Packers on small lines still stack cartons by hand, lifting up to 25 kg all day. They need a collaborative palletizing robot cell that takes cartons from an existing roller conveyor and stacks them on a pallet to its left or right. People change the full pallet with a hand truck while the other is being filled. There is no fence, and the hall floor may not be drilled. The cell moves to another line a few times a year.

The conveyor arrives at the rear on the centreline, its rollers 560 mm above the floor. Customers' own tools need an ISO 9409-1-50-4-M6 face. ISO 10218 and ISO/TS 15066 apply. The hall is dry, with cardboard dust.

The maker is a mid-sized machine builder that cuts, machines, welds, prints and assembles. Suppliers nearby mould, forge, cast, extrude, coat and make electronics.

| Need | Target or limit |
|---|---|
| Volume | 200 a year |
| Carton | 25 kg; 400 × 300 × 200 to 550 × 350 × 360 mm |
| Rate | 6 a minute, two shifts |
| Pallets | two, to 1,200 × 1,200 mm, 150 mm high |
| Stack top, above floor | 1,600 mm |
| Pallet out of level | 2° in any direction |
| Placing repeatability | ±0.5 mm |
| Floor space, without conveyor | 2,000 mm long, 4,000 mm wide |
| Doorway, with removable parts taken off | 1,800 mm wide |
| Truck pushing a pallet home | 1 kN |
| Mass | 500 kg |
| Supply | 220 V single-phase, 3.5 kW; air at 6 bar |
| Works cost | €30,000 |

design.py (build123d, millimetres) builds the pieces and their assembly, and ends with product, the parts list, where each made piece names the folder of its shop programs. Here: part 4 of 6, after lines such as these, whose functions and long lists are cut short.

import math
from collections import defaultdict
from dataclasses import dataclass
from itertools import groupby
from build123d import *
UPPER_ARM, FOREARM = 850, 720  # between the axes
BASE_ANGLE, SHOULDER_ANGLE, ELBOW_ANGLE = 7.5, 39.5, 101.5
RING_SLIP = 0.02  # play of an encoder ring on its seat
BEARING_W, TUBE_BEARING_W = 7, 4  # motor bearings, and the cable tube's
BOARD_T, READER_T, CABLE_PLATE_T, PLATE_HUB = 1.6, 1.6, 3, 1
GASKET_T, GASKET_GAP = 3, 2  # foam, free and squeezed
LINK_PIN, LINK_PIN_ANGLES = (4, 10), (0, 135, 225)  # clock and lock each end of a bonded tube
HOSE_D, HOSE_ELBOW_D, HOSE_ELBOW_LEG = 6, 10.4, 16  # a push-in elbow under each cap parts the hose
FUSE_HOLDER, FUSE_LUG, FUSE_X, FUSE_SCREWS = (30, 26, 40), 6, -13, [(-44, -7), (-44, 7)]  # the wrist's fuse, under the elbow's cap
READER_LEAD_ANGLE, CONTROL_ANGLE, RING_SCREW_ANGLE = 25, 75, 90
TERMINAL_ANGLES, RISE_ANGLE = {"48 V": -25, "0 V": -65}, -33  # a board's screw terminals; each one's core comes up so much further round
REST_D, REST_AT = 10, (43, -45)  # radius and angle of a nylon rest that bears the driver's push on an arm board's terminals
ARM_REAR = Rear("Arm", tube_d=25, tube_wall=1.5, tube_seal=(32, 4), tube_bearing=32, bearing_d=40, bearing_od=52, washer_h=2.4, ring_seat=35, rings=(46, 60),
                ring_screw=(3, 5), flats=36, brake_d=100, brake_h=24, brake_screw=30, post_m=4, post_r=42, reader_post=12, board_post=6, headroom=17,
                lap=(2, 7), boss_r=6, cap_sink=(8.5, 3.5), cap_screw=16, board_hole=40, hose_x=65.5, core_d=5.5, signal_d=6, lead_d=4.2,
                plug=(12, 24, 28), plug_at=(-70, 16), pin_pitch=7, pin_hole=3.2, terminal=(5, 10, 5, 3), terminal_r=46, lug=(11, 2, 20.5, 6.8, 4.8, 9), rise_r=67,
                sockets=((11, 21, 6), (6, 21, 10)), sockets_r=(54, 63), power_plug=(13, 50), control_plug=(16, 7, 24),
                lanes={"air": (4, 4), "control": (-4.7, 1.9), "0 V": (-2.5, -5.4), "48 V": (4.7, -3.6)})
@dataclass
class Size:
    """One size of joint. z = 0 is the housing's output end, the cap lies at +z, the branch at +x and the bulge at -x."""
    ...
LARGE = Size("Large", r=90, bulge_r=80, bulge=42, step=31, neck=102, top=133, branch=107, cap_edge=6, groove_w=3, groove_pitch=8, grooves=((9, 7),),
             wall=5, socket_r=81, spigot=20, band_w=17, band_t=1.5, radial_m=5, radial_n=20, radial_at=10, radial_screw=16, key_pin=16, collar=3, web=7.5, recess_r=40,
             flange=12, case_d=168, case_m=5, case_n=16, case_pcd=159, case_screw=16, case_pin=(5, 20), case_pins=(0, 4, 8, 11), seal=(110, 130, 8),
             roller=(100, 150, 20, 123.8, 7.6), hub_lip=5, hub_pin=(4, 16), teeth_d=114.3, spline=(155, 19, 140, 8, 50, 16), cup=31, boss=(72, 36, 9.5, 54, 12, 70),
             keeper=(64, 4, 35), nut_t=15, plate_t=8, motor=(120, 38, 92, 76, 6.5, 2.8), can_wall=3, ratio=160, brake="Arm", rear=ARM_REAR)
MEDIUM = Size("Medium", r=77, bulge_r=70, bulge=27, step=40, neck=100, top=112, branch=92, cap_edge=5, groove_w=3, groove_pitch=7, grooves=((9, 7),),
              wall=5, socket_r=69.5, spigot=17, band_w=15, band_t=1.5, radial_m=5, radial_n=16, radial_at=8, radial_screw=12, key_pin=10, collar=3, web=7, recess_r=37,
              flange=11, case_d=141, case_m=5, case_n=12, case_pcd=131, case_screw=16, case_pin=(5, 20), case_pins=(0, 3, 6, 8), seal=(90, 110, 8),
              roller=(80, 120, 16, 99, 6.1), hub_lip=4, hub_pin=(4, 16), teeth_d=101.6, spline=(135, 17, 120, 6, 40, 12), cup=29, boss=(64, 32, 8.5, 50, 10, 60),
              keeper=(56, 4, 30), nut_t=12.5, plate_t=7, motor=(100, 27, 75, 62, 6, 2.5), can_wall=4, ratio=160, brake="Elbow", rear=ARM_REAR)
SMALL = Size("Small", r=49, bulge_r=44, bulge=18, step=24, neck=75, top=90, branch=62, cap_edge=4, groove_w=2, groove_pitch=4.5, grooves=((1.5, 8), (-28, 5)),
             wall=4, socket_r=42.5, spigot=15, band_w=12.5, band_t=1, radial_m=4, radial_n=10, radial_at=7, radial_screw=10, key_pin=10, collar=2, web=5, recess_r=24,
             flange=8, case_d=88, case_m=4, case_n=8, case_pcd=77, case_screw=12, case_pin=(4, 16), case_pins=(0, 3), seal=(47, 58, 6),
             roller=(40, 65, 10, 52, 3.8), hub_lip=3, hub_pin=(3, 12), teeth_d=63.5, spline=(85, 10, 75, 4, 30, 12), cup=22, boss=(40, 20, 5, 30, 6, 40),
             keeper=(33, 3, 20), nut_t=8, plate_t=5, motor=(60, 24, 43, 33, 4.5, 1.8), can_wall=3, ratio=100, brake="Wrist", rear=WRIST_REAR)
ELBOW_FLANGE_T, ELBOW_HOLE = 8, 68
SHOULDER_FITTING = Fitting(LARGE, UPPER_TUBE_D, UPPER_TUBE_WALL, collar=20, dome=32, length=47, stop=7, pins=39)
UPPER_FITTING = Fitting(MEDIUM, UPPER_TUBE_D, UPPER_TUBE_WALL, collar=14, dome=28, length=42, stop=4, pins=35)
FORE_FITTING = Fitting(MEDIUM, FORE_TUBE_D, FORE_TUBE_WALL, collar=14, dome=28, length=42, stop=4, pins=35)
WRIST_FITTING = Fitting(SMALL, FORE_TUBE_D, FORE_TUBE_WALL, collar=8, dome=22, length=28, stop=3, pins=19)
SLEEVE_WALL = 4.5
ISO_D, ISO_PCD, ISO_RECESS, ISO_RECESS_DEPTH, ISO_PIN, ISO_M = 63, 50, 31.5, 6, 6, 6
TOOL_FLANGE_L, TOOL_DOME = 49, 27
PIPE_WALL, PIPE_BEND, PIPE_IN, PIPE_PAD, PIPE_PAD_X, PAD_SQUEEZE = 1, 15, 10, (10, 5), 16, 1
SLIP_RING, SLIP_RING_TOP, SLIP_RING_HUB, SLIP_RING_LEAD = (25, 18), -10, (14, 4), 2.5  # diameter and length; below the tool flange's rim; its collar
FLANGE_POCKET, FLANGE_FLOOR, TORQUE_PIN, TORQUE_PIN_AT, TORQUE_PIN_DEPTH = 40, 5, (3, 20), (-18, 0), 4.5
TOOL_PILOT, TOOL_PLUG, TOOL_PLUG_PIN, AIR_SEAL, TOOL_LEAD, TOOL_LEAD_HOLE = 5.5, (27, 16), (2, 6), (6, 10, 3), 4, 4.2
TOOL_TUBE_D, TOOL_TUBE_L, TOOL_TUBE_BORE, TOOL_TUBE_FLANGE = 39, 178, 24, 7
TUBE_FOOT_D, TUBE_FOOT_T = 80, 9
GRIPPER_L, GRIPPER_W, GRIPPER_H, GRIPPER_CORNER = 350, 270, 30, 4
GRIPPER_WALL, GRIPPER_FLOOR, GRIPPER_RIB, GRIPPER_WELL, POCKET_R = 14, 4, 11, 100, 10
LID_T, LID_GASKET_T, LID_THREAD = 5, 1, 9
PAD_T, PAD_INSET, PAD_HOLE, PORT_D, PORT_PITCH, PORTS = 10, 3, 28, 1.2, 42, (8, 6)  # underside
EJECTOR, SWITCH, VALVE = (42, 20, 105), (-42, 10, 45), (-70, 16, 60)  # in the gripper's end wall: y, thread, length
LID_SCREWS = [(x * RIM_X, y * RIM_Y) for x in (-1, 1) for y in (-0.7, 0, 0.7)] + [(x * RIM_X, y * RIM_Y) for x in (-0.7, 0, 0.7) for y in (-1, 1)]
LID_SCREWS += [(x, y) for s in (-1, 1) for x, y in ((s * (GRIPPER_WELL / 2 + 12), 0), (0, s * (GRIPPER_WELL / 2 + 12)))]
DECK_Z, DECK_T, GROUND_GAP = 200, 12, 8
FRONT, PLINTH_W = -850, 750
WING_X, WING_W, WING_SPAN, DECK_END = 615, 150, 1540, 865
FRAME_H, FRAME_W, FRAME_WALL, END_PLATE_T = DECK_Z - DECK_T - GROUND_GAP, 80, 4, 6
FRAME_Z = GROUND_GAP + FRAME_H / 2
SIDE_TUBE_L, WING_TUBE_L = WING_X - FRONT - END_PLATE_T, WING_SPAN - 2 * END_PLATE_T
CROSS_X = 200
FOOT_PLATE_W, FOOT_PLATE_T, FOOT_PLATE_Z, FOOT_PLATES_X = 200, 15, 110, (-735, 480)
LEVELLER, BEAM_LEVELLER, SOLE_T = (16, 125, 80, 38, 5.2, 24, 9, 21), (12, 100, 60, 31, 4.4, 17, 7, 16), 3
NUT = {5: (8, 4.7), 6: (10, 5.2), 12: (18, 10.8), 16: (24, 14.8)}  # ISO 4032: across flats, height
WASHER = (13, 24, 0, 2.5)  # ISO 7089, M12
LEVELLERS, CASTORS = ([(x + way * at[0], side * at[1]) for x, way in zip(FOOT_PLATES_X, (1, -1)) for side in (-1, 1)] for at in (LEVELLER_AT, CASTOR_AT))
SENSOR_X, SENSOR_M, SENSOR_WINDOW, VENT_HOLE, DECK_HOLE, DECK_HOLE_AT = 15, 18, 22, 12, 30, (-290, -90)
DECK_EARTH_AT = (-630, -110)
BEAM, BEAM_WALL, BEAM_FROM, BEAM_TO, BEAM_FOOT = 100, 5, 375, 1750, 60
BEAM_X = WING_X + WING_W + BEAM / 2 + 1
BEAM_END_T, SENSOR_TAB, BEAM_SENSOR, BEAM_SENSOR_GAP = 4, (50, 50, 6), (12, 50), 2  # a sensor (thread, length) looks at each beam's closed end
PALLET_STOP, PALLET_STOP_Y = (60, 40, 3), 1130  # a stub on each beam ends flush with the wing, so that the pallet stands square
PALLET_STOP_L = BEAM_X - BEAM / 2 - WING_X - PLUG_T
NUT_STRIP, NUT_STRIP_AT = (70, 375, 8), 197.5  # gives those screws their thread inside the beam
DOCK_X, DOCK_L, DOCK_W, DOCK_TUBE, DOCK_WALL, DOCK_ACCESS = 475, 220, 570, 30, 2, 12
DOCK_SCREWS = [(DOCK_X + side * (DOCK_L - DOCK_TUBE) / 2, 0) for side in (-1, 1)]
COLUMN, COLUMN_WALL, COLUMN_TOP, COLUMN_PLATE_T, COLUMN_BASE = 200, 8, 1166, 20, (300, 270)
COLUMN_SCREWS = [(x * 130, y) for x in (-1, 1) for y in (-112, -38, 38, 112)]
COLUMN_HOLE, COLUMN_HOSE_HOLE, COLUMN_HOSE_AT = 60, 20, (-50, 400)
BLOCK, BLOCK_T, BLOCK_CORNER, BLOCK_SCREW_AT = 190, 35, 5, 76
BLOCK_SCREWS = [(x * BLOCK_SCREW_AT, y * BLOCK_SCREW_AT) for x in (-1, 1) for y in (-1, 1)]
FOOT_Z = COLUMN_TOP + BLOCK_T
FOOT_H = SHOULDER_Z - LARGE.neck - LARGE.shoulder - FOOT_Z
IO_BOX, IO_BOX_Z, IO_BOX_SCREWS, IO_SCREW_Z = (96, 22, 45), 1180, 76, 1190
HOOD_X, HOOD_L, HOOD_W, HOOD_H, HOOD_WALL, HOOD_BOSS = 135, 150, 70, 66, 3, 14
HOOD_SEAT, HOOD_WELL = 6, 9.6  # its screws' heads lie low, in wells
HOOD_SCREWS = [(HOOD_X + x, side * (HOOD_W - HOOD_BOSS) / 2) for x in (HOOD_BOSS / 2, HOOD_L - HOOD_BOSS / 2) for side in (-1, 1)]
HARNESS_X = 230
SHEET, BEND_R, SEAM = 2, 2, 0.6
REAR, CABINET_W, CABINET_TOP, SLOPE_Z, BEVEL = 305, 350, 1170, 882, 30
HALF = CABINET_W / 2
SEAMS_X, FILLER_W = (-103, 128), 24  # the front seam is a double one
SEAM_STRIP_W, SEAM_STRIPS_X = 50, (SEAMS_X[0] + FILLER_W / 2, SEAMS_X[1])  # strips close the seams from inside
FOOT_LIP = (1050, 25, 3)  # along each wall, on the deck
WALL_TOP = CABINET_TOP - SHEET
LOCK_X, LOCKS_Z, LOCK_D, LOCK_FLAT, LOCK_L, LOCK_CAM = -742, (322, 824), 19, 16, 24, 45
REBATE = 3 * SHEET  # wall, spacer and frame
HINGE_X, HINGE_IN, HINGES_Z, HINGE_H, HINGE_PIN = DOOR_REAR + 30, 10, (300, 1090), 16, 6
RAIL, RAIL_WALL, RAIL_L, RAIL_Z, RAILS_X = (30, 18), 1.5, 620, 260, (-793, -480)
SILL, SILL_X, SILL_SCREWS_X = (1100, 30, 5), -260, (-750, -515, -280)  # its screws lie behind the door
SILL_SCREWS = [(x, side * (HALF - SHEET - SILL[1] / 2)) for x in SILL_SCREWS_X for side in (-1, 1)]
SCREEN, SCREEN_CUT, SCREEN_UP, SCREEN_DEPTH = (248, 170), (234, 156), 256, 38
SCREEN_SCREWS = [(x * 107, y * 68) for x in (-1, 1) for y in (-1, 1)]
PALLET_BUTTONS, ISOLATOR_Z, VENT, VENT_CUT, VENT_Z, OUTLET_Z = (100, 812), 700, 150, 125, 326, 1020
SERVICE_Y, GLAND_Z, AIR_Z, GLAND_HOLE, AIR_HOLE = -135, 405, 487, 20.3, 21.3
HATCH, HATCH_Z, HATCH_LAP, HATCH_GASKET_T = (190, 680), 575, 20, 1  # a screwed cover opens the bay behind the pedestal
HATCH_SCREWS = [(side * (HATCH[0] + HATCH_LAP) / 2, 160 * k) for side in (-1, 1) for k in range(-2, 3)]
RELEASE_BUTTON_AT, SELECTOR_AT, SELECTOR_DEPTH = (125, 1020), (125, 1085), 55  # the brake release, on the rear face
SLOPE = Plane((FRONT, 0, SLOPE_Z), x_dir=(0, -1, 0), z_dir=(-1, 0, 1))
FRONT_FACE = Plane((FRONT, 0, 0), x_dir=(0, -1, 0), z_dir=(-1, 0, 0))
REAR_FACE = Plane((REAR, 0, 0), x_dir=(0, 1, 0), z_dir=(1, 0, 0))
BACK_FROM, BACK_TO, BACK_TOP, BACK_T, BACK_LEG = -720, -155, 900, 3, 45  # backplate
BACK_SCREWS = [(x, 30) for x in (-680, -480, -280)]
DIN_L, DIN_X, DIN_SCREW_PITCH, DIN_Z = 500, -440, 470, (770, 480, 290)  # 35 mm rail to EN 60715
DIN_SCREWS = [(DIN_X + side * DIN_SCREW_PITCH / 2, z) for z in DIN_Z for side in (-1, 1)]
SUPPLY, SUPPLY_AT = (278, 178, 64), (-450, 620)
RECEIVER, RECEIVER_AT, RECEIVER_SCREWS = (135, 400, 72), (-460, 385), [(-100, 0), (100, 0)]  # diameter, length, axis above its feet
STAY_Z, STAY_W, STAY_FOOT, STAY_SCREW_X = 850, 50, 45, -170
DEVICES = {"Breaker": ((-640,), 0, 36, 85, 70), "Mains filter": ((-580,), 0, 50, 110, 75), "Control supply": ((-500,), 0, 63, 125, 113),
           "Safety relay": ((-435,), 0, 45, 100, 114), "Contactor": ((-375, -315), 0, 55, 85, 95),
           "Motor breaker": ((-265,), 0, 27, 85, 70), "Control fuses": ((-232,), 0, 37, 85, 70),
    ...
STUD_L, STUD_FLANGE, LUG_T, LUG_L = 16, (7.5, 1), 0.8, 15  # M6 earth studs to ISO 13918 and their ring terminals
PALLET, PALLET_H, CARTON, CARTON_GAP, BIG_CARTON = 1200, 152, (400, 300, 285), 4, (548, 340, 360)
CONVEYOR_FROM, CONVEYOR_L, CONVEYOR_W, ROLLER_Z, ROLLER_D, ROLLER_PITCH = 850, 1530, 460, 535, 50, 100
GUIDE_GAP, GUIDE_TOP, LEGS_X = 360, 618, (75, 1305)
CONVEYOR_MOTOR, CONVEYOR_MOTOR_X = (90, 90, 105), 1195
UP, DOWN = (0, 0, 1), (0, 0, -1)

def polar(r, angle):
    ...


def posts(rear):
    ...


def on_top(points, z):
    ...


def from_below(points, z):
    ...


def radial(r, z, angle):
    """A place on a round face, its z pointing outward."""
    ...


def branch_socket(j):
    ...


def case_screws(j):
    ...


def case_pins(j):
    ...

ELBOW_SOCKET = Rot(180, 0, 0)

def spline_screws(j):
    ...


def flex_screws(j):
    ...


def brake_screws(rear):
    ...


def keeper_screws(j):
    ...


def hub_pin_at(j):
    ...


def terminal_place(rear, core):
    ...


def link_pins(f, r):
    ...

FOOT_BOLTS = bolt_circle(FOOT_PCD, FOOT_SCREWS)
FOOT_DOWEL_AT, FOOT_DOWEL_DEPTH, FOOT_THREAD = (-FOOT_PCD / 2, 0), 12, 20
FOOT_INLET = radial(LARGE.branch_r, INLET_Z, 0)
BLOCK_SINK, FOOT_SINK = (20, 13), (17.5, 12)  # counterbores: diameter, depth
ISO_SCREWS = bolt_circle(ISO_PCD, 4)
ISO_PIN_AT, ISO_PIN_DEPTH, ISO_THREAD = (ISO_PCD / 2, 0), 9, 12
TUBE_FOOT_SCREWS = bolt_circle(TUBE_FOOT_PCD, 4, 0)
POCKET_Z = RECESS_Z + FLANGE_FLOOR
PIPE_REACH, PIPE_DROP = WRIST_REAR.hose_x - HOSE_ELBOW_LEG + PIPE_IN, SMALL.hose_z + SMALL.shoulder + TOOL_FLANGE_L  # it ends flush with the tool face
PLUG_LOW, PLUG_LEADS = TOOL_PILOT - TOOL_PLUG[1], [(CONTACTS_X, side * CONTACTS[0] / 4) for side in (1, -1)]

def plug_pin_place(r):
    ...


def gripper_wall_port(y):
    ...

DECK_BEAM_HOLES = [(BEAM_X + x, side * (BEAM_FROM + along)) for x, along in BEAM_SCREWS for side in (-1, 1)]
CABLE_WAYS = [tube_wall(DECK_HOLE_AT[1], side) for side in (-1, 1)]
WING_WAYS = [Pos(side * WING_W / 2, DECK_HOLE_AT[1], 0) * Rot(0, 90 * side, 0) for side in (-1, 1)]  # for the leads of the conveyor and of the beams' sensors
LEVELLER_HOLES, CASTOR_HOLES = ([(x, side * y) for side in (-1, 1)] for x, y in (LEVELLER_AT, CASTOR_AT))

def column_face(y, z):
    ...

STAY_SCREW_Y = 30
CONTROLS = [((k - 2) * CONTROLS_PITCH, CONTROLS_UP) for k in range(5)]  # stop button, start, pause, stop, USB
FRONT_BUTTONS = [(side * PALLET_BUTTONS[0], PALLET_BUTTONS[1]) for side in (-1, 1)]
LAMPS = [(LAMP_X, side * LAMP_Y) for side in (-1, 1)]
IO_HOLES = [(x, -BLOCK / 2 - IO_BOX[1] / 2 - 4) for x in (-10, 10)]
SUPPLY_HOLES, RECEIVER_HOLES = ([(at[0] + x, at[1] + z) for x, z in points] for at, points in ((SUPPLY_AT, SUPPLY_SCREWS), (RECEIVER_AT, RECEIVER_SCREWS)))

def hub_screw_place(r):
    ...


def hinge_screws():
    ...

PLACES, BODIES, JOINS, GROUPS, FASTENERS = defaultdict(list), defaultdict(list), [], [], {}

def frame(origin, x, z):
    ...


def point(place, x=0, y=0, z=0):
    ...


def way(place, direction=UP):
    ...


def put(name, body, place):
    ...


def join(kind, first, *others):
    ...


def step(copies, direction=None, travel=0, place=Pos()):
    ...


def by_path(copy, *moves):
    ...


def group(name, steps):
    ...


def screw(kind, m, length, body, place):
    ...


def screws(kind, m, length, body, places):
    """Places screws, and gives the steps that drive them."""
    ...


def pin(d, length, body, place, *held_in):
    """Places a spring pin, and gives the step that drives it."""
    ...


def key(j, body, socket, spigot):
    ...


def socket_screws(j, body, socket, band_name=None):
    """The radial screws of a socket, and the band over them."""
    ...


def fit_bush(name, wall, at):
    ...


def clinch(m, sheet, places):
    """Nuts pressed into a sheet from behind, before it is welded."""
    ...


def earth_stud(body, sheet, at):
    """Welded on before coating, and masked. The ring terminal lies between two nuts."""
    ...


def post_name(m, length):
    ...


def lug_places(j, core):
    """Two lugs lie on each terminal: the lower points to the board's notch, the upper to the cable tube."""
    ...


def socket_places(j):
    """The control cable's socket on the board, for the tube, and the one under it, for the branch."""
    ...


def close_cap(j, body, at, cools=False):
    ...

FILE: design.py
@dataclass
class Module:
    """One joint: its housing's frame and link, and its output's."""
    name: str
    size: Size
    at: Location
    link: str
    out_at: Location
    out_link: str

    def __post_init__(self):
        self.socket = self.at * branch_socket(self.size)
        self.rotor_link = f"{self.name} rotor"

    def part(self, name, link=None, z=0):
        link = link or self.link
        return put(name, link, (self.out_at if link == self.out_link else self.at) * Pos(0, 0, z))

    def gear_steps(self):
        j, n, at, out = self.size, self.size.name, self.at, self.out_link
        hub, inner, outer = self.part(f"{n} output hub", out), self.part(f"{n} output bearing inner ring", out, j.flange), self.part(f"{n} output bearing outer ring", z=j.flange)
        self.flexspline, nut_copy, self.tube = self.part(f"{n} flexspline", out), self.part(f"{n} flexspline nut", out), self.part(f"{n} cable tube", out)
        self.case = self.part(f"{n} gear case")
        join("press", inner, hub)
        join("press", outer, self.case)
        join("press", self.tube, nut_copy)
        return [step(hub), pin(*j.hub_pin, out, self.out_at * from_below([hub_pin_at(j)], j.hub_z - j.hub_pin[1] / 2)[0], hub),
                step(self.part(f"{n} inner shim", out), DOWN, 40, at), step([inner, outer], DOWN, 40, at), step(self.part(f"{n} outer shim"), UP, 40, at),
                step(self.case, UP, 80, at), step(self.flexspline, UP, 80, at), step(nut_copy, UP, 80, at),
                *screws("Socket screw", *j.keeper[1:], out, [self.out_at * place for place in on_top(keeper_screws(j), j.nut_top)]),
                step(self.tube, UP, j.length, at), step(self.part(f"{n} circular spline"), UP, j.length, at)]

    def motor_steps(self):
        j, n, rear, at, spins = self.size, self.size.name, self.size.rear.name, self.at, self.rotor_link
        shaft, self.rotor, self.cam = self.part(f"{n} motor shaft", spins), self.part(f"{n} motor rotor", spins), self.part(f"{n} wave generator", spins)
        front, back = [[self.part(f"{rear} motor bearing inner ring", spins, z), self.part(f"{rear} motor bearing outer ring", z=z)] for z in (j.front_bearing, j.rear_bearing)]
        can, self.stator = self.part(f"{n} motor housing"), self.part(f"{n} motor stator")
        seal = put(f"{rear} inner seal", spins, at * Pos(0, 0, j.spline_z + j.rear.tube_seal[1]) * Rot(180, 0, 0))
        join("glue", shaft, self.rotor)
        join("glue", self.stator, can)
        join("press", shaft, front[0], back[0], self.cam, seal)
        turning = group(f"{self.name} rotor", [step(shaft), step(seal, DOWN, 20, at), step(self.rotor, UP, 100, at), step(back, UP, 60, at), step(front, DOWN, 40, at)])
        return [step(can), step([self.stator, self.part(f"{n} motor windings")], DOWN, 80, at),
                step(self.part(f"{rear} wave washer", z=j.rear_bearing + BEARING_W), DOWN, 90, at), step(turning, DOWN, 120, at),
                step(self.part(f"{n} front plate"), DOWN, 50, at), step(self.cam, DOWN, 40, at)]

    def ring_steps(self, name, link, seat_d, lift):
        """An encoder ring and its set screw."""
        j, (m, length) = self.size, self.size.rear.ring_screw
        at, z = self.out_at if link == self.out_link else self.at, j.brake_top + lift
        return [step(self.part(f"{j.rear.name} {name} encoder ring", link, z), UP, 30, at),
                step(screw("Set screw", m, length, link, place := at * radial(seat_d / 2 + length, z + j.rear.ring_h / 2, RING_SCREW_ANGLE)), UP, 20, place)]

    def rear_steps(self):
        j, rear, at, n = self.size, self.size.rear, self.at, self.size.rear.name
        posts_at = lambda z, length: step([put(post_name(rear.post_m, length), self.link, at * place) for place in on_top(posts(rear), z)], UP, 12, at)
        carrier, board = self.part(f"{n} cable plate", z=j.plate_z), self.part(f"{n} drive board", z=j.board_z)
        inner, outer = self.part(f"{n} tube bearing inner ring", self.out_link, j.reader_z), self.part(f"{n} tube bearing outer ring", z=j.reader_z)
        terminals = [put(f"{n} screw terminal", self.link, at * Pos(0, 0, j.board_top) * terminal_place(rear, core)) for core in TERMINAL_ANGLES]
        upper, lower = (put(f"{n} {which} socket", self.link, at * place) for which, place in zip(("tube", "branch"), socket_places(j)))
        motor, self.board = put(f"{n} motor connector", self.link, at * Pos(*rear.plug_at, j.board_z) * Rot(180, 0, 0)), board
        join("press", outer, carrier)
        join("press", inner, self.tube)
        join("solder", board, motor, upper, lower, *terminals)
        rests = [put("Board rest", self.link, at * place) for place in from_below([polar(*REST_AT)], j.plate_z + CABLE_PLATE_T) if rear is ARM_REAR]
        join("glue", carrier, *rests)  # self-adhesive
        return [step([self.part(f"{j.brake} brake", z=j.brake_z), self.part(f"{j.brake} brake disc", self.rotor_link, j.brake_z)], UP, 50, at),
                *screws("Socket screw", rear.post_m, rear.brake_screw, self.link, [at * place for place in on_top(brake_screws(rear), j.brake_top)]),
                *self.ring_steps("motor", self.rotor_link, rear.ring_seat - RING_SLIP, rear.ring_z[1]), *self.ring_steps("output", self.out_link, rear.tube_d, rear.ring_z[0]),
                posts_at(j.brake_top, rear.reader_post), step(self.part(f"{n} encoder reader", z=j.reader_z), UP, 20, at),
                step(group(f"{self.name} cable plate", [step(carrier), step([inner, outer], DOWN, 10, at), *[step(rest, UP, 10, at) for rest in rests]]), UP, 20, at),
                posts_at(j.plate_z + CABLE_PLATE_T, rear.board_post),
                step(group(f"{self.name} board", [step(board), step([motor, lower], DOWN, 10, at), step([upper, *terminals], UP, 10, at)]), UP, 40, at),
                *screws("Button screw", rear.post_m, rear.board_post, self.link, [at * place for place in on_top(posts(rear), j.board_z + BOARD_T)])]

    def pigtail_steps(self):
        """On the bench: one pigtail is laid down the motor's side, for the branch, and one through the lined tube, which then gets its plugs. The last joint has only the first."""
        j, rear, steps = self.size, self.size.rear, []
        for core in TERMINAL_ANGLES:
            lugs = [self.at * place for place in lug_places(j, core)[:1 if self.out_link == "tool" else 2]]
            steps += [step(put(f"{rear.name} cable lug", self.link, place), UP, 15, place) for place in lugs]
            steps += screws("Button screw", rear.terminal[0], 2 * math.ceil((rear.terminal[2] + len(lugs) * rear.lug[1]) / 2), self.link, [lugs[-1] * Pos(0, 0, rear.lug[1])])
        join("press", sleeve := self.part(f"{j.name} liner", self.out_link), self.tube)
        return [step(sleeve, UP, j.length, self.at), *steps]

    def build(self):
        # Flange sealant goes on each face that closes the gear's grease room.
        j, n, at = self.size, self.size.name, self.at
        gear, motor = group(f"{self.name} gear", self.gear_steps()), group(f"{self.name} motor", self.motor_steps())
        drive = group(f"{self.name} drive", [step(gear), step(motor, UP, j.length, at), *screws(
            "Socket screw", j.spline[3], j.spline[4], self.link, [at * place for place in on_top(spline_screws(j), j.can_z + j.plate_t)]), *self.rear_steps(), *self.pigtail_steps()])
        shell, seal, flange = self.part(f"{n} housing"), self.part(f"{n} output seal", z=1), self.part(f"{n} output flange", self.out_link)
        join("press", seal, shell)
        return group(self.name, [
            step(shell), step(drive, UP, j.length + 30, at), *[pin(*j.case_pin, self.link, at * place, shell, self.case) for place in from_below(case_pins(j), 0.5)],
            *screws("Socket screw", j.case_m, j.case_screw, self.link, [at * place for place in from_below(case_screws(j), j.case_m + 0.2)]),
            step(seal, DOWN, 30, at), step(flange, DOWN, 40, at), key(j, self.out_link, output_socket(self), flange),
            *screws("Socket screw", j.boss[4], j.boss[5], self.out_link, [self.out_at * place for place in from_below(flex_screws(j), j.floor)])])

    def close(self):
        """The hose was laid overlong through each open socket, and drawn back as that closed. Now it is cut to length and pushed into the elbow, which it holds."""
        j = self.size
        return [*([] if self.out_link == "tool" else [step(self.hose_elbow(), UP, 30, self.at)]), *close_cap(j, self.link, self.at, cools=j.rear is ARM_REAR)]

    def hose_elbow(self):
        return put("Hose elbow", self.link, self.at * Pos(self.size.rear.hose_x, 0, self.size.hose_z))


def standing_in(name, j, socket, link, out_link, angle):
    """A joint whose output is fast in a socket, so that its housing turns."""
    out_at = socket * Pos(0, 0, j.shoulder)
    return Module(name, j, out_at * Rot(0, 0, angle), link, out_at, out_link)


def carried_by(name, j, socket, link, out_link, angle):
    """A joint whose branch ends at socket, so that its output turns."""
    at = socket * branch_socket(j).inverse()
    return Module(name, j, at, link, at * Rot(0, 0, angle), out_link)


def output_socket(module):
    return module.out_at * Pos(0, 0, -module.size.shoulder)


def far_socket(socket, span):
    return socket * Pos(0, 0, span) * Rot(180, 0, 0)


FOOT_SOCKET = Pos(0, 0, FOOT_Z + FOOT_H)
J1 = standing_in("J1", LARGE, FOOT_SOCKET, "shoulder", "frame", BASE_ANGLE - 90)
J2 = standing_in("J2", LARGE, J1.socket, "upper arm", "shoulder", -SHOULDER_ANGLE)
J3 = carried_by("J3", MEDIUM, far_socket(J2.socket, UPPER_ARM - LARGE.branch - MEDIUM.branch), "upper arm", "forearm", 180 - ELBOW_ANGLE)
ELBOW = output_socket(J3) * ELBOW_SOCKET

ELBOW_BRANCH, FUSE = ELBOW * branch_socket(MEDIUM), ELBOW * Pos(0, 0, MEDIUM.rim - ELBOW_FLANGE_T)
J4 = carried_by("J4", SMALL, far_socket(ELBOW_BRANCH, FOREARM - MEDIUM.branch - SMALL.branch), "forearm", "wrist 1", 90 - SHOULDER_ANGLE - ELBOW_ANGLE)
J5 = carried_by("J5", SMALL, output_socket(J4), "wrist 1", "wrist 2", -90)
J6 = carried_by("J6", SMALL, output_socket(J5), "wrist 2", "tool", 180 - BASE_ANGLE)
MODULES = (J1, J2, J3, J4, J5, J6)
TOOL = output_socket(J6)
TOOL_FACE = TOOL * Pos(0, 0, -TOOL_FLANGE_L)
LID = TOOL_FACE * Pos(0, 0, -TOOL_TUBE_L - LID_T)
GRIPPER = LID * Pos(0, 0, -0.85 * LID_GASKET_T - GRIPPER_H)
GRIP_FACE = GRIPPER * Pos(0, 0, -PAD_T)
SLIP_HUB, SLIP_CASE = J6.at * Pos(0, 0, SLIP_RING_TOP - SMALL.shoulder), TOOL * Pos(0, 0, SLIP_RING_TOP)
AIR_FITTING = TOOL_FACE * Pos(0, 0, PLUG_LOW) * Rot(180, 0, 0)
SLOPE_AT, FRONT_AT, REAR_AT, ROOF_AT = Location(SLOPE), Location(FRONT_FACE), Location(REAR_FACE), Pos(0, 0, CABINET_TOP)
BUTTONS = dict(zip(("start button", "pause button", "halt button", "far pallet button", "near pallet button"),
                   [SLOPE_AT * Pos(*spot) for spot in CONTROLS[1:4]] + [FRONT_AT * Pos(*spot) for spot in FRONT_BUTTONS]))
RELEASE_BUTTON, SELECTOR = REAR_AT * Pos(*RELEASE_BUTTON_AT), REAR_AT * Pos(*SELECTOR_AT)
HATCH_AT = REAR_AT * Pos(0, HATCH_Z)
BACK_AT = frame((0, -BACK_T / 2, 0), (1, 0, 0), (0, -1, 0))
DECK_EARTH, WALL_EARTH = frame((*DECK_EARTH_AT, DECK_Z), (0, 1, 0), UP), frame((-140, SHEET - HALF, 330), DOWN, (0, 1, 0))
STRAP_ENDS = {side: [frame((HINGE_X + x, side * (HALF - SHEET), 1020), DOWN, (0, -side, 0)) for x in (65, -65)] for side in (-1, 1)}  # on the wall, on the door


def link_tube(name, body, tube, start, end):
    """A tube bonded and pinned in two fittings; start and end are (piece, sizes, socket)."""
    first, last = (put(piece, body, socket) for piece, _, socket in (start, end))
    middle = put(tube, body, start[2] * Pos(0, 0, start[1].stop))
    join("glue", middle, first, last)
    steps = [step(first), step(middle, UP, 60, start[2]), step(last, UP, 60, start[2])]
    for sleeve, (_, f, socket) in ((first, start), (last, end)):
        steps += [pin(*LINK_PIN, body, socket * place, sleeve, middle) for place in link_pins(f, f.tube_d / 2 + SLEEVE_WALL - 0.2)] + [key(f.size, body, socket, sleeve)]
    return group(name, steps)


def build_foot():
    block, foot, peg = put("Mounting block", "frame", Pos(0, 0, COLUMN_TOP)), put("Foot", "frame", Pos(0, 0, FOOT_Z)), put("Foot dowel", "frame", Pos(*FOOT_DOWEL_AT, FOOT_Z - 14))
    join("press", peg, block)
    inlet = Pos(0, 0, FOOT_Z) * FOOT_INLET
    box_at = frame((0, -BLOCK / 2, IO_BOX_Z), (1, 0, 0), (0, -1, 0))
    stand = group("foot", [step(block), step(peg, UP, 30), step(foot, UP, 30), *screws("Socket screw", 10, 40, "frame", from_below(FOOT_BOLTS, COLUMN_TOP + FOOT_SINK[1])),
                           step(put("Arm connector", "frame", inlet), UP, 30, inlet)])
    hood_screws = [put("Hood screw", "frame", place) for place in on_top(HOOD_SCREWS, CABINET_TOP + HOOD_SEAT)]
    return [step(stand, UP, 60), *screws("Socket screw", 12, 40, "frame", on_top(BLOCK_SCREWS, FOOT_Z - BLOCK_SINK[1])), step(put("IO box", "frame", box_at), UP, 40, box_at),
            *screws("Socket screw", 4, 25, "frame", [box_at * Pos(side * IO_BOX_SCREWS / 2, IO_SCREW_Z - IO_BOX_Z, IO_BOX[1] - 4.5) for side in (-1, 1)]),
            step(put("Cable hood", "frame", ROOF_AT), UP, 80), step(hood_screws, UP, HOOD_H + 10)]


def build_tool_flange():
    """The pipe comes down through J6 and its elbow goes onto the hose; the slip ring's lead is pushed up beside it, and gets its plug."""
    top, screw_at = J6.at * Pos(0, 0, SMALL.hose_z), SLIP_HUB * hub_screw_place(HOSE_D / 2 + 4)
    pipe, pad = put("Air pipe", J6.link, top), put("Pipe pad", J6.link, top * Location(Plane.YZ.offset(PIPE_PAD_X)))
    flange, pads = put("Tool flange", "tool", TOOL), put("Contact pads", "tool", TOOL * Pos(0, 0, POCKET_Z + FLANGE_FLOOR))
    join("press", pad, pipe)
    join("glue", pad, J6.board)
    join("glue", pads, flange)
    face = group("tool flange", [step(flange), step(pads, UP, 50), pin(*TORQUE_PIN, "tool", TOOL * Pos(*TORQUE_PIN_AT, POCKET_Z - TORQUE_PIN_DEPTH + TORQUE_PIN[1]), flange)])
    return [step(group("air pipe", [step(pipe), step(pad, (1, 0, 0), 25, top), step(J6.hose_elbow(), (1, 0, 0), 15, top)]), UP, PIPE_DROP + 20),
            step([put("Slip ring hub", J6.link, SLIP_HUB), put("Slip ring case", "tool", SLIP_CASE)], DOWN, 45), step(screw("Set screw", 2, 4, J6.link, screw_at), UP, 20, screw_at),
            step(face, DOWN, 60), *socket_screws(SMALL, "tool", TOOL)]


def build_tool_tube():
    """Its plug goes in with the hose and both leads on it."""
    tube, peg = put("Tool tube", "tool", TOOL_FACE), put("Tool dowel", "tool", TOOL_FACE * Pos(*ISO_PIN_AT, -TOOL_TUBE_FLANGE))
    plug, pins = put("Tool plug", "tool", TOOL_FACE), put("Contact pins", "tool", TOOL_FACE * Pos(0, 0, TOOL_PILOT))
    seal = put("Air seal", "tool", TOOL_FACE * Pos(0, 0, TOOL_PILOT) * Rot(180, 0, 0))
    join("press", peg, tube)
    join("press", seal, plug)
    join("glue", pins, plug)
    insert = group("tool plug", [step(plug), step([seal, pins], UP, 15), step(put("Air fitting", "tool", AIR_FITTING), DOWN, 15)])
    return group("tool tube", [step(tube), step(insert, UP, 45), pin(*TOOL_PLUG_PIN, "tool", TOOL_FACE * plug_pin_place(ISO_RECESS / 2 - 0.3), tube, plug), step(peg, UP, 20)])


def lid_screws(m, length, spots, z):
    """They come in from the side, under the wrist."""
    return [by_path(screw("Countersunk screw", m, length, "tool", LID * Pos(*spot, z)), (0, 0, length + 5), way(LID, Vector(spot).normalized() * GRIPPER_W)) for spot in spots]


def build_tool():
    """Hose and leads have length to spare, so that they are connected with the body held below the lid. Later the tool comes off whole, by the flange's four screws."""
    body, pad, lid = put("Gripper body", "tool", GRIPPER), put("Foam pad", "tool", GRIP_FACE), put("Gripper lid", "tool", LID)
    nuts = [put("Clinch nut", "tool", LID * place) for place in on_top(TUBE_FOOT_SCREWS, 0)]
    grommet = put("Lid grommet", "tool", LID * Pos(0, 0, LID_T))
    join("snap", grommet, lid)
    join("press", lid, *nuts)
    join("glue", pad, body)
    ejector_at = GRIPPER * gripper_wall_port(EJECTOR[0])
    from_inside = [by_path(put(name, "tool", GRIPPER * gripper_wall_port(y)), (-GRIPPER_WALL - 2, 0, 0), (0, 0, 40)) for name, (y, *_) in (("Vacuum switch", SWITCH), ("Release valve", VALVE))]
    gripper = group("gripper", [step(body), step(put("Ejector", "tool", ejector_at), UP, EJECTOR[2] + 5, ejector_at), *from_inside, step(pad, DOWN, 20),
                                step(put("Gripper gasket", "tool", LID * Pos(0, 0, -0.925 * LID_GASKET_T)), UP, 20)])
    return [*build_tool_flange(), step(build_tool_tube(), DOWN, 60), *screws("Socket screw", ISO_M, 16, "tool", [TOOL_FACE * place for place in from_below(ISO_SCREWS, -TOOL_TUBE_FLANGE)]),
            step(group("lid", [step(lid), step(nuts, DOWN, 10), step(grommet, UP, 15)]), DOWN, 60),
            *lid_screws(6, 20, TUBE_FOOT_SCREWS, LID_T + TUBE_FOOT_T), step(gripper, DOWN, 60), *lid_screws(4, 12, LID_SCREWS, LID_T)]


def build_arm():
    """At each socket the plugs are drawn out, mated in the open gap and pushed back before it closes."""
    joints = [module.build() for module in MODULES]
    upper = link_tube("upper tube", "upper arm", "Upper arm tube", ("Shoulder fitting", SHOULDER_FITTING, J2.socket), ("Upper elbow fitting", UPPER_FITTING, J3.socket))
    fore = link_tube("fore tube", "forearm", "Forearm tube", ("Fore elbow fitting", FORE_FITTING, ELBOW_BRANCH), ("Wrist fitting", WRIST_FITTING, J4.socket))
    elbow = group("elbow", [step(put("Elbow housing", "forearm", ELBOW)), step(put("Fuse holder", "forearm", FUSE), DOWN, MEDIUM.length, ELBOW),
                            *screws("Countersunk screw", 4, 12, "forearm", [ELBOW * place for place in on_top(FUSE_SCREWS, MEDIUM.rim)]),
                            step(fore, UP, 40, ELBOW_BRANCH), *socket_screws(MEDIUM, "forearm", ELBOW_BRANCH)])
    steps = [step(PLUGS["foot"], UP, 150), step(joints[0], UP, 60), *socket_screws(LARGE, "frame", FOOT_SOCKET, "Foot band")]
    for part, direction, j, body, socket, room in ((joints[1], UP, LARGE, "shoulder", J1.socket, "J1"), (upper, UP, LARGE, "upper arm", J2.socket, "J2"),
                                                   (joints[2], DOWN, MEDIUM, "upper arm", J3.socket, "J3"), (elbow, DOWN, MEDIUM, "forearm", output_socket(J3), "elbow"),
                                                   (joints[3], DOWN, SMALL, "forearm", J4.socket, "J4"), (joints[4], DOWN, SMALL, "wrist 1", J5.socket, "J5"),
                                                   (joints[5], DOWN, SMALL, "wrist 2", J6.socket, "J6")):
        steps += [step(PLUGS[room], direction, j.branch, socket), step(part, direction, j.branch, socket), *socket_screws(j, body, socket)]
    return [*steps, *build_tool(), *close_cap(MEDIUM, "forearm", ELBOW), *[item for module in MODULES for item in module.close()]]


def leveller(name, sizes, x, y, under, wall):
    """A foot on the floor with the nut that carries the wall, and the nut that locks it from above."""
    m, at = sizes[0], Pos(x, y, sizes[3])
    foot, (lower, upper) = [put(f"{name} {part}", "frame", at) for part in ("stud", "base", "sole")], (put(f"Nut M{m}", "frame", Pos(x, y, z)) for z in (under - NUT[m][1], under + wall))
    return foot, lower, upper


def build_plinth():
    side_y = (PLINTH_W - FRAME_W) / 2
    wing = put("Wing tube", "frame", Pos(WING_X + WING_W / 2, 0, FRAME_Z))
    sides_at = [Pos(0, -side_y, FRAME_Z), Pos(0, side_y, FRAME_Z) * Rot(180, 0, 0)]
    sides = [put("Side tube", "frame", place) for place in sides_at]
    crosses = [put("Cross tube", "frame", Pos(side * CROSS_X, 0, FRAME_Z) * Rot(0, 0, 90)) for side in (-1, 1)]
    plates_at = [Pos(x, 0, FOOT_PLATE_Z) * Rot(0, 0, angle) for x, angle in zip(FOOT_PLATES_X, (0, 180))]
    plates = [put("Foot plate", "frame", place) for place in plates_at]
    front = put("Plinth front", "frame", frame((FRONT, 0, FRAME_Z), (0, 1, 0), (1, 0, 0)))
    caps = [put("Wing cap", "frame", frame((WING_X + WING_W / 2, side * WING_TUBE_L / 2, FRAME_Z), (1, 0, 0), (0, side, 0))) for side in (-1, 1)]
    deck, wing_deck = (put(name, "frame", Pos(0, 0, DECK_Z - DECK_T)) for name in ("Deck", "Wing deck"))
    beam_sensor_y = BEAM_FROM - BEAM_END_T - BEAM_SENSOR_GAP - BEAM_SENSOR[1]
    beam_sensors_at = [frame((WING_X + WING_W + SENSOR_TAB[0] / 2, side * beam_sensor_y, DECK_Z - DECK_T - BEAM / 2), (1, 0, 0), (0, -side, 0)) for side in (-1, 1)]
    tabs = [put("Sensor tab", "frame", place * Pos(0, 0, -SENSOR_TAB[2])) for place in beam_sensors_at]
    for side in sides:  # MIG fillets
        join("weld", side, wing, front, deck, *crosses, *plates)
    join("weld", wing, wing_deck, *caps, *tabs)
    join("weld", deck, *crosses)  # stitch welds from below, beside the pedestal
    join("weld", deck, wing_deck)  # butt weld, ground flush
    steps = [step(wing), step(sides, (-1, 0, 0), 50), step(crosses + plates, UP, 200), step(front, (-1, 0, 0), 20),
             step(caps[0], (0, -1, 0), 20), step(caps[1], (0, 1, 0), 20), step(tabs, (1, 0, 0), 20), step(deck, UP, 20), step(wing_deck, UP, 20)]
    castors = [place * Pos(*at) for place in plates_at for at in CASTOR_HOLES]
    feet = [leveller("Levelling foot", LEVELLER, x, y, FOOT_PLATE_Z, FOOT_PLATE_T) for x, y in LEVELLERS]
    for k, (foot, lower, upper) in enumerate(feet):
        join("weld", lower, plates[k // 2])  # no spanner reaches it, so the stud turns in it
        steps += [step(lower, DOWN, 120), step(foot, DOWN, 170), step(upper, UP, 100)]
    steps += [fit_bush("Deck bush", deck, Pos(*DECK_HOLE_AT, DECK_Z)), *[fit_bush("Tube bush", wing, PLACES["Wing tube"][0] * place) for place in WING_WAYS],
              *[fit_bush("Tube bush", cross, at * place) for cross, at in zip(crosses, PLACES["Cross tube"]) for place in CABLE_WAYS]]
    steps += [step(put("Ring terminal", "frame", DECK_EARTH), UP, 20), *screws("Socket screw", 6, 12, "frame", [DECK_EARTH * Pos(0, 0, LUG_T)])]
    steps += [step([put("Castor fork", "frame", place), put("Castor wheel", "frame", place)], DOWN, 120) for place in castors]
    for place in sides_at:
        sensor_at = place * Pos(SENSOR_X, FRAME_W / 2, 0) * Rot(-90, 0, 0)
        steps.append(step(put("Pallet sensor", "frame", sensor_at), UP, 65, sensor_at))
    steps += [step(put("Beam sensor", "frame", place), UP, 60, place) for place in beam_sensors_at]
    for k, angle in enumerate((0, 180), 1):
        at = Pos(BEAM_X, 0, DECK_Z - DECK_T - BEAM / 2) * Rot(0, 0, angle) * Pos(0, BEAM_FROM, 0)
        x, y, _ = point(at, y=BEAM_TO - BEAM_FROM - BEAM_FOOT)
        beam, plug = put("Stop beam", "frame", at), put("Beam plug", "frame", at * Pos(0, BEAM_TO - BEAM_FROM, 0) * Rot(-90, 0, 0))
        strip = put("Nut strip", "frame", at * Pos(0, NUT_STRIP_AT, BEAM / 2 - BEAM_WALL - NUT_STRIP[2]))
        join("press", plug, beam)  # its ribs are drawn as one squeezed wall
        join("weld", strip, beam)  # across the open end
        end = put("Beam end", "frame", at * Rot(90, 0, 0))
        join("weld", end, beam)
        stop_at = frame((BEAM_X - BEAM / 2, math.copysign(PALLET_STOP_Y, y), DECK_Z - DECK_T - BEAM + PALLET_STOP[1] / 2), (0, 1, 0), (-1, 0, 0))
        stop, stop_plug = put("Pallet stop", "frame", stop_at), put("Stop plug", "frame", stop_at * Pos(0, 0, PALLET_STOP_L))
        join("weld", stop, beam)
        join("press", stop_plug, stop)
        foot, lower, upper = leveller("Beam foot", BEAM_LEVELLER, x, y, DECK_Z - DECK_T - BEAM, BEAM_WALL)
        steps.append(step(group(f"beam {k}", [step(beam), step(strip, (0, -1, 0), 2 * NUT_STRIP_AT, at), step(end, (0, -1, 0), 20, at), step(group(foot[0], [step(foot), step(lower, UP, BEAM_LEVELLER[1])]), DOWN, 60),
                                              by_path(upper, (0, 0, 45), way(at, (0, 100, 0))), step(plug, (0, 1, 0), 30, at),
                                              step(stop, UP, 20, stop_at), step(stop_plug, UP, 30, stop_at)]), (1, 0, 0), 150))
    return group("plinth", steps + screws("Button screw", 8, 25, "frame", on_top(DECK_BEAM_HOLES, DECK_Z)))


def build_dock():
    middle = Pos(DOCK_X, 0, DECK_Z + DOCK_TUBE / 2)
    bars = [put("Dock bar", "frame", middle * Rot(0, 0, angle) * Pos(0, -(DOCK_L - DOCK_TUBE) / 2)) for angle in (-90, 90)]
    sides = [put("Dock side", "frame", middle * Rot(0, 0, angle) * Pos(0, -(DOCK_W - DOCK_TUBE) / 2)) for angle in (0, 180)]
    for bar in bars:
        join("weld", bar, *sides)
    dock = group("dock", [step(bars[0]), step(sides, UP, 40), step(bars[1], UP, 40)])
    return [step(dock, UP, 40), step([screw("Button screw", 6, 12, "frame", place) for place in on_top(DOCK_SCREWS, DECK_Z + DOCK_WALL)], UP, DOCK_TUBE + 12)]


def build_pedestal():
    base, tube = put("Pedestal base", "frame", Pos(0, 0, DECK_Z)), put("Pedestal tube", "frame", Pos(0, 0, DECK_Z + COLUMN_PLATE_T))
    top = put("Pedestal top", "frame", Pos(0, 0, COLUMN_TOP - COLUMN_PLATE_T))
    gasket = put("Roof gasket", "frame", Pos(0, 0, COLUMN_TOP))
    join("weld", tube, base, top)
    join("glue", gasket, top)  # self-adhesive
    bush = fit_bush("Pedestal bush", tube, Pos(0, 0, DECK_Z + COLUMN_PLATE_T) * column_face(*COLUMN_HOSE_AT))
    seats = on_top(COLUMN_SCREWS, DECK_Z + COLUMN_PLATE_T)
    return [step(group("pedestal", [step(base), step(tube, UP, 20), step(top, UP, 20), bush, step(gasket, UP, 10)]), UP, 20),
            step([put("Washer M12", "frame", seat) for seat in seats], UP, 10),
            *screws("Socket screw", 12, 35, "frame", [seat * Pos(0, 0, WASHER[3]) for seat in seats])]


def build_backplate():
    supply_at, receiver_at = (frame((x, BACK_T / 2, z), (1, 0, 0), (0, 1, 0)) for x, z in (SUPPLY_AT, RECEIVER_AT))
    steps = [step(put("Backplate", "frame", Pos())), step(put("Motor supply", "frame", supply_at), UP, 20, supply_at),
             *screws("Button screw", 4, 8, "frame", [BACK_AT * place for place in on_top(SUPPLY_HOLES, 0)])]
    rails = [put("DIN rail", "frame", BACK_AT * Pos(DIN_X, z)) for z in DIN_Z]
    steps += [step(rails, UP, 20, BACK_AT), *screws("Button screw", 5, 10, "frame", [BACK_AT * place for place in on_top(DIN_SCREWS, 1)]),
              step([put("Nut M5", "frame", BACK_AT * place) for place in from_below(DIN_SCREWS, -BACK_T)], DOWN, 12, BACK_AT)]
    for name, (spots, rail, *_) in DEVICES.items():
        for x in spots:
            copy = put(name, "frame", BACK_AT * Pos(x, DIN_Z[rail]))
            join("snap", copy, rails[rail])
            steps.append(step(copy, UP, 20, BACK_AT))
    stay_heads = [Pos(STAY_SCREW_X, 1.5 * BACK_T, STAY_Z) * Rot(-90, 0, 0), Pos(-COLUMN / 2 - BACK_T, STAY_SCREW_Y, STAY_Z) * Rot(0, -90, 0)]
    return [step(group("backplate", steps), UP, 40), *screws("Socket screw", 8, 12, "frame", on_top(BACK_SCREWS, DECK_Z + BACK_T)),
            step(put("Backplate stay", "frame", Pos(0, 0, STAY_Z)), (0, 1, 0), 60), *screws("Socket screw", 6, 12, "frame", stay_heads),
            step(put("Nut M6", "frame", BACK_AT * Pos(STAY_SCREW_X, STAY_Z)), UP, 12, BACK_AT), step(put("Air receiver", "frame", receiver_at), UP, 40, receiver_at),
            *screws("Socket screw", 6, 12, "frame", [BACK_AT * place for place in on_top(RECEIVER_HOLES, 0)])]


DOORS, LOCKS, SWITCHES, BESIDE = {}, {}, {}, []


def in_wall(side, depth, t=SHEET):
    """The place of a sheet that lies depth behind a wall's outside."""
    return frame((0, side * (HALF - depth - t / 2) + t / 2, 0), (1, 0, 0), (0, -1, 0))


def hinge_places(side):
    return [Pos(HINGE_X, side * (HALF - HINGE_IN), z) * Rot(90 + 90 * side, 0, 0) for z in HINGES_Z]


def build_wall(name, side):
    """A side wall with its door's frame and hinges; side is -1 for the wall at -y."""
    inward = (0, -side, 0)
    wall, spacer, rebate = put(f"{name} side", "frame", Pos()), put("Door spacer", "frame", in_wall(side, SHEET)), put("Door frame", "frame", in_wall(side, 2 * SHEET))
    keep = put("Door rail", "frame", Pos(RAILS_X[0], side * (HALF - REBATE - RAIL[1] / 2), RAIL_Z))
    join("weld", spacer, wall, rebate)  # stitch welds, from inside
    join("weld", keep, rebate)
    steps = [step(wall), *[step(copy, inward, 30) for copy in (spacer, rebate, keep)], *earth_stud("frame", wall, STRAP_ENDS[side][0]),
             *(earth_stud("frame", wall, WALL_EARTH) if side < 0 else [])]
    for at in hinge_places(side):
        fixed = put("Hinge pin leaf", "frame", at)
        join("weld", fixed, wall)
        steps.append(step([fixed, put("Hinge eye leaf", f"{name.lower()} door", at)], inward, 30))
    return group(f"{name.lower()} wall", steps), wall


def hang_door(body, side):
    """When the cabinet is welded and coated: the door gets its gasket, is bolted to its hinges, and gets its locks."""
    inward, heads = (0, -side, 0), [at * place for at in hinge_places(side) for place in hinge_screws()]
    door, gasket = put("Door", body, in_wall(side, 0)), put("Door gasket", body, in_wall(side, SHEET, GASKET_T))
    stiffener, plates = put("Door rail", body, Pos(RAILS_X[1], side * (HALF - SHEET - RAIL[1] / 2), RAIL_Z)), [put("Hinge plate", body, at) for at in hinge_places(side)]
    join("weld", door, stiffener, *plates)
    join("glue", gasket, door)  # self-adhesive
    leaf = group(body, [step(door), step(stiffener, inward, 30), step(plates, inward, 20), *earth_stud(body, door, STRAP_ENDS[side][1]), step(gasket, inward, 30)])
    steps = [step(leaf, (0, side, 0), 40), *[by_path(screw("Socket screw", 6, 12, body, at), (0, -side * 100, 0), (0, 0, -at.position.Z)) for at in heads]]
    for level, z in zip(("lower", "upper"), LOCKS_Z):
        at, lock = frame((LOCK_X, side * HALF, z), (-1, 0, 0), (0, side, 0)), f"{body} {level} lock"
        barrel, cam = put("Lock barrel", body, at), put("Lock cam", lock, at)
        steps += [step(barrel, UP, 30, at), step(put("Lock nut", body, at), DOWN, 40, at), step(cam, DOWN, 40, at)]
        LOCKS[lock] = (body, at, barrel, cam)
    DOORS[body] = side
    return steps


def fit_control(at, front, behind="Panel nut", moves=None):
    """front goes through the panel and behind screws on; moves names the second of front, with its joint and travel."""
    copies = [put(name, moves[0] if moves and k == 1 else "frame", at) for k, name in enumerate(front)]
    if moves:
        SWITCHES[moves[0]] = (at, copies, *moves[1:])
    return [step(copies, UP, 60, at), step(put(behind, "frame", at), DOWN, 42, at)]


def fit_service(z, front, behind):
    at = REAR_AT * Pos(SERVICE_Y, z)
    return [step([put(name, "frame", at) for name in front], UP, 30, at), by_path(put(behind, "frame", at), (-40, 0, 0), (0, -SERVICE_Y, 0), (0, 0, -z))]


def sill_screw(x, y):
    aside = math.copysign(25, y)
    return by_path(screw("Socket screw", 8, 16, "frame", Pos(x, y, DECK_Z + SILL[2])), (0, 0, 45), (0, -aside, 0), (FRONT + 80 - x, 0, 0), (0, aside - y, 80), (-200, 0, 0))


def build_cabinet():
    (right, right_wall), (left, left_wall) = build_wall("Right", -1), build_wall("Left", 1)
    middles, fillers = ([put(name, "frame", frame((x, side * (HALF - SHEET), (DECK_Z + WALL_TOP) / 2), (1, 0, 0), (0, side, 0))) for side in (-1, 1)]
                        for name, x in (("Middle panel", (sum(SEAMS_X) + FILLER_W) / 2), ("Filler strip", SEAM_STRIPS_X[0])))
    rear, top, front = put("Rear panel", "frame", Pos()), put("Cabinet top", "frame", Pos()), put("Front panel", "frame", FRONT_AT * Pos(0, 0, -SHEET))
    sills = [put("Sill", "frame", Pos(SILL_X, y, DECK_Z)) for _, y in SILL_SCREWS[:2]]
    join("weld", top, right_wall, left_wall, rear, *middles)  # corner welds, ground flush
    join("weld", front, right_wall, left_wall, top)  # to the top from inside, so that the seam shows
    steps = [step(clinch(4, top, from_below(HOOD_SCREWS, WALL_TOP))), step(clinch(5, rear, [HATCH_AT * place for place in from_below(HATCH_SCREWS, -SHEET)]), DOWN, 30),
             step(right, (0, -1, 0), 60), step(left, (0, 1, 0), 60), step(front, (-1, 0, 0), 30), step(middles, DOWN, 1000), step(fillers, DOWN, 1000)]
    for side, sill, wall, middle, filler in zip((-1, 1), sills, (right_wall, left_wall), middles, fillers):
        strips = [put("Seam strip", "frame", frame((x, side * (HALF - 2 * SHEET), (DECK_Z + SILL[2] + WALL_TOP) / 2), (1, 0, 0), (0, side, 0))) for x in SEAM_STRIPS_X]
        lip = put("Foot lip", "frame", Pos(REAR - FOOT_LIP[0] / 2, side * (HALF + FOOT_LIP[1] / 2), DECK_Z))
        for strip, panels in zip(strips, ([wall, filler], [rear])):
            join("weld", strip, middle, *panels)
        for flat in (sill, lip):
            join("weld", flat, wall, middle, rear)
        steps += [step(strips, DOWN, 1000), step([sill, lip], DOWN, 30)]
    steps += hang_door("right door", -1) + hang_door("left door", 1)
    screen_at, stop_at = SLOPE_AT * Pos(0, SCREEN_UP), SLOPE_AT * Pos(*CONTROLS[0])
    steps += fit_control(screen_at, ["Touchscreen"], "Screen clamp") + screws("Button screw", 4, 8, "frame", [screen_at * place for place in from_below(SCREEN_SCREWS, -SCREEN_DEPTH - SHEET)])
    steps += fit_control(stop_at, ["Stop button body", "Stop button head"], "Stop button nut", ("emergency stop", "slide", 5))
    steps.append(step(put("Stop button contacts", "frame", stop_at), DOWN, 20, stop_at))
    for name, at in (BUTTONS | {"brake release button": RELEASE_BUTTON}).items():
        steps += fit_control(at, ["Push button body", "Push button cap"], "Push button nut", (name, "slide", 3))
    steps += fit_control(SLOPE_AT * Pos(*CONTROLS[4]), ["USB port"])
    steps += fit_control(FRONT_AT * Pos(0, ISOLATOR_Z), ["Isolator plate", "Isolator knob"], "Isolator switch", ("isolator", "hinge", 90))
    steps += fit_control(SELECTOR, ["Selector body", "Selector knob"], "Selector switch", ("brake selector", "hinge", 180))
    for spot in LAMPS:
        steps += fit_control(ROOF_AT * Pos(*spot), ["Lamp base", "Lamp dome"])
    steps += fit_service(GLAND_Z, ["Gland body", "Gland seal", "Gland dome nut"], "Gland nut") + fit_service(AIR_Z, ["Air inlet"], "Air inlet nut")
    steps += [fit_bush("Roof grommet", top, ROOF_AT * Pos(HARNESS_X, 0)), *[fit_bush("Cable bush", top, ROOF_AT * Pos(*spot)) for spot in IO_HOLES]]
    return [step(group("cabinet", steps), UP, 1000), *[sill_screw(*spot) for spot in SILL_SCREWS]]


def close_rear():
    at = HATCH_AT * Pos(0, 0, 0.85 * HATCH_GASKET_T)
    cover, gasket = put("Rear cover", "frame", at), put("Rear cover gasket", "frame", at * Pos(0, 0, -HATCH_GASKET_T))
    join("glue", gasket, cover)  # self-adhesive
    return [step(group("rear cover", [step(cover), step(gasket, DOWN, 10, at)]), UP, 30, at), *screws("Button screw", 5, 10, "frame", [at * place for place in on_top(HATCH_SCREWS, SHEET)])]


def fit_vents():
    inlet_at, outlet_at = FRONT_AT * Pos(0, VENT_Z), REAR_AT * Pos(0, OUTLET_Z)
    inlet, outlet = put("Fan grille", "frame", inlet_at), put("Outlet grille", "frame", outlet_at)
    join("snap", inlet, "Front panel-1")
    join("snap", outlet, "Rear panel-1")
    return [step([inlet, put("Fan", "frame", inlet_at)], UP, 60, inlet_at), step(outlet, UP, 30, outlet_at)]

def set_up_work():
    """Conveyor, pallets and cartons."""
    start = Pos(CONVEYOR_FROM, 0, 0)
    conveyor = [put("Conveyor frame", "frame", start), put("Carton sensor", "frame", start * Pos(150, CONVEYOR_W / 2 - 10, ROLLER_Z + ROLLER_D / 2))]
    conveyor.append(put("Conveyor motor", "frame", start * Pos(CONVEYOR_MOTOR_X, (CONVEYOR_MOTOR[1] - CONVEYOR_W) / 2, ROLLER_Z + ROLLER_D / 2 - 85)))
    conveyor += [put("Conveyor roller", "frame", start * Pos(x, 0, ROLLER_Z)) for x in range(ROLLER_D // 2 + 10, CONVEYOR_L, ROLLER_PITCH)]
    conveyor += [put("Conveyor guide", "frame", start * Pos(0, side * (GUIDE_GAP / 2 + 11), ROLLER_Z + ROLLER_D / 2)) for side in (-1, 1)]
    near_at, far_at = (Pos(WING_X - PALLET / 2, side * (PLINTH_W + PALLET) / 2) for side in (-1, 1))
    near, far = put("Pallet", "loaded pallet", near_at), put("Pallet", "frame", far_at)
    length, width, height = CARTON
    lower = [(length * (a - 1), width * (b - 1.5)) for a in range(3) for b in range(4)]
    upper = [(width * (a - 1.5), length * (b - 1)) for a in range(4) for b in range(3) if b or a > 1]
    lower_copies = [put("Carton", "loaded pallet", near_at * Pos(x, y, PALLET_H)) for x, y in lower]
    upper_copies = [put("Carton", "loaded pallet", near_at * Pos(x, y, PALLET_H + height) * Rot(0, 0, 90)) for x, y in upper]
    JOINS.extend([copy, near, "rests"] for copy in lower_copies)
    JOINS.extend([above, below, "rests"] for above, (x, y) in zip(upper_copies, upper) for below, (u, v) in zip(lower_copies, lower) if max(abs(x - u), abs(y - v)) < (length + width) / 2 - 10)
    BESIDE.extend([*conveyor, far])
    held = put("Big carton", "tool", GRIP_FACE * Pos(0, 0, -BIG_CARTON[2]))
    return [step(conveyor, (1, 0, 0), 300), step(near, (0, -1, 0), 300), step(far, (0, 1, 0), 300), step(lower_copies, UP, 300), step(upper_copies, UP, 300), step(held, DOWN, 50)]


# ================================================================ cables and hoses
def cable(d, finish, stops):
    """A run through corners (body, point), each rounded to over three diameters."""
    unit = lambda a, b: (Vector(b[1]) - Vector(a[1])).normalized()
    through = [(stops[0][0], Vector(stops[0][1]), unit(*stops[:2]))]
    for before, corner, after in zip(stops, stops[1:], stops[2:]):
        inward, outward, at = unit(before, corner), unit(corner, after), Vector(corner[1])
        run = max(3.1 * d * math.tan(math.radians(inward.get_angle(outward) / 2)), 2)
        through += [(corner[0], at - inward * run, inward), (corner[0], at + outward * run, outward)]
    through.append((stops[-1][0], Vector(stops[-1][1]), unit(*stops[-2:])))
    return {"d": d, "finish": finish, "through": [[body, [round(v, 2) for v in at], [round(v, 4) for v in along]] for body, at, along in through]}


def along(body, place, *points):
    return [(body, point(place, *p)) for p in points]


# The hose and the harness's three strands: colour, and place where they lie side by side, in pitches.
STRANDS, STRAND_PITCH = {"air": ("blue plastic", 0.5), "control": ("grey plastic", 1), "0 V": ("black plastic", 0), "48 V": ("red plastic", -1)}, 14
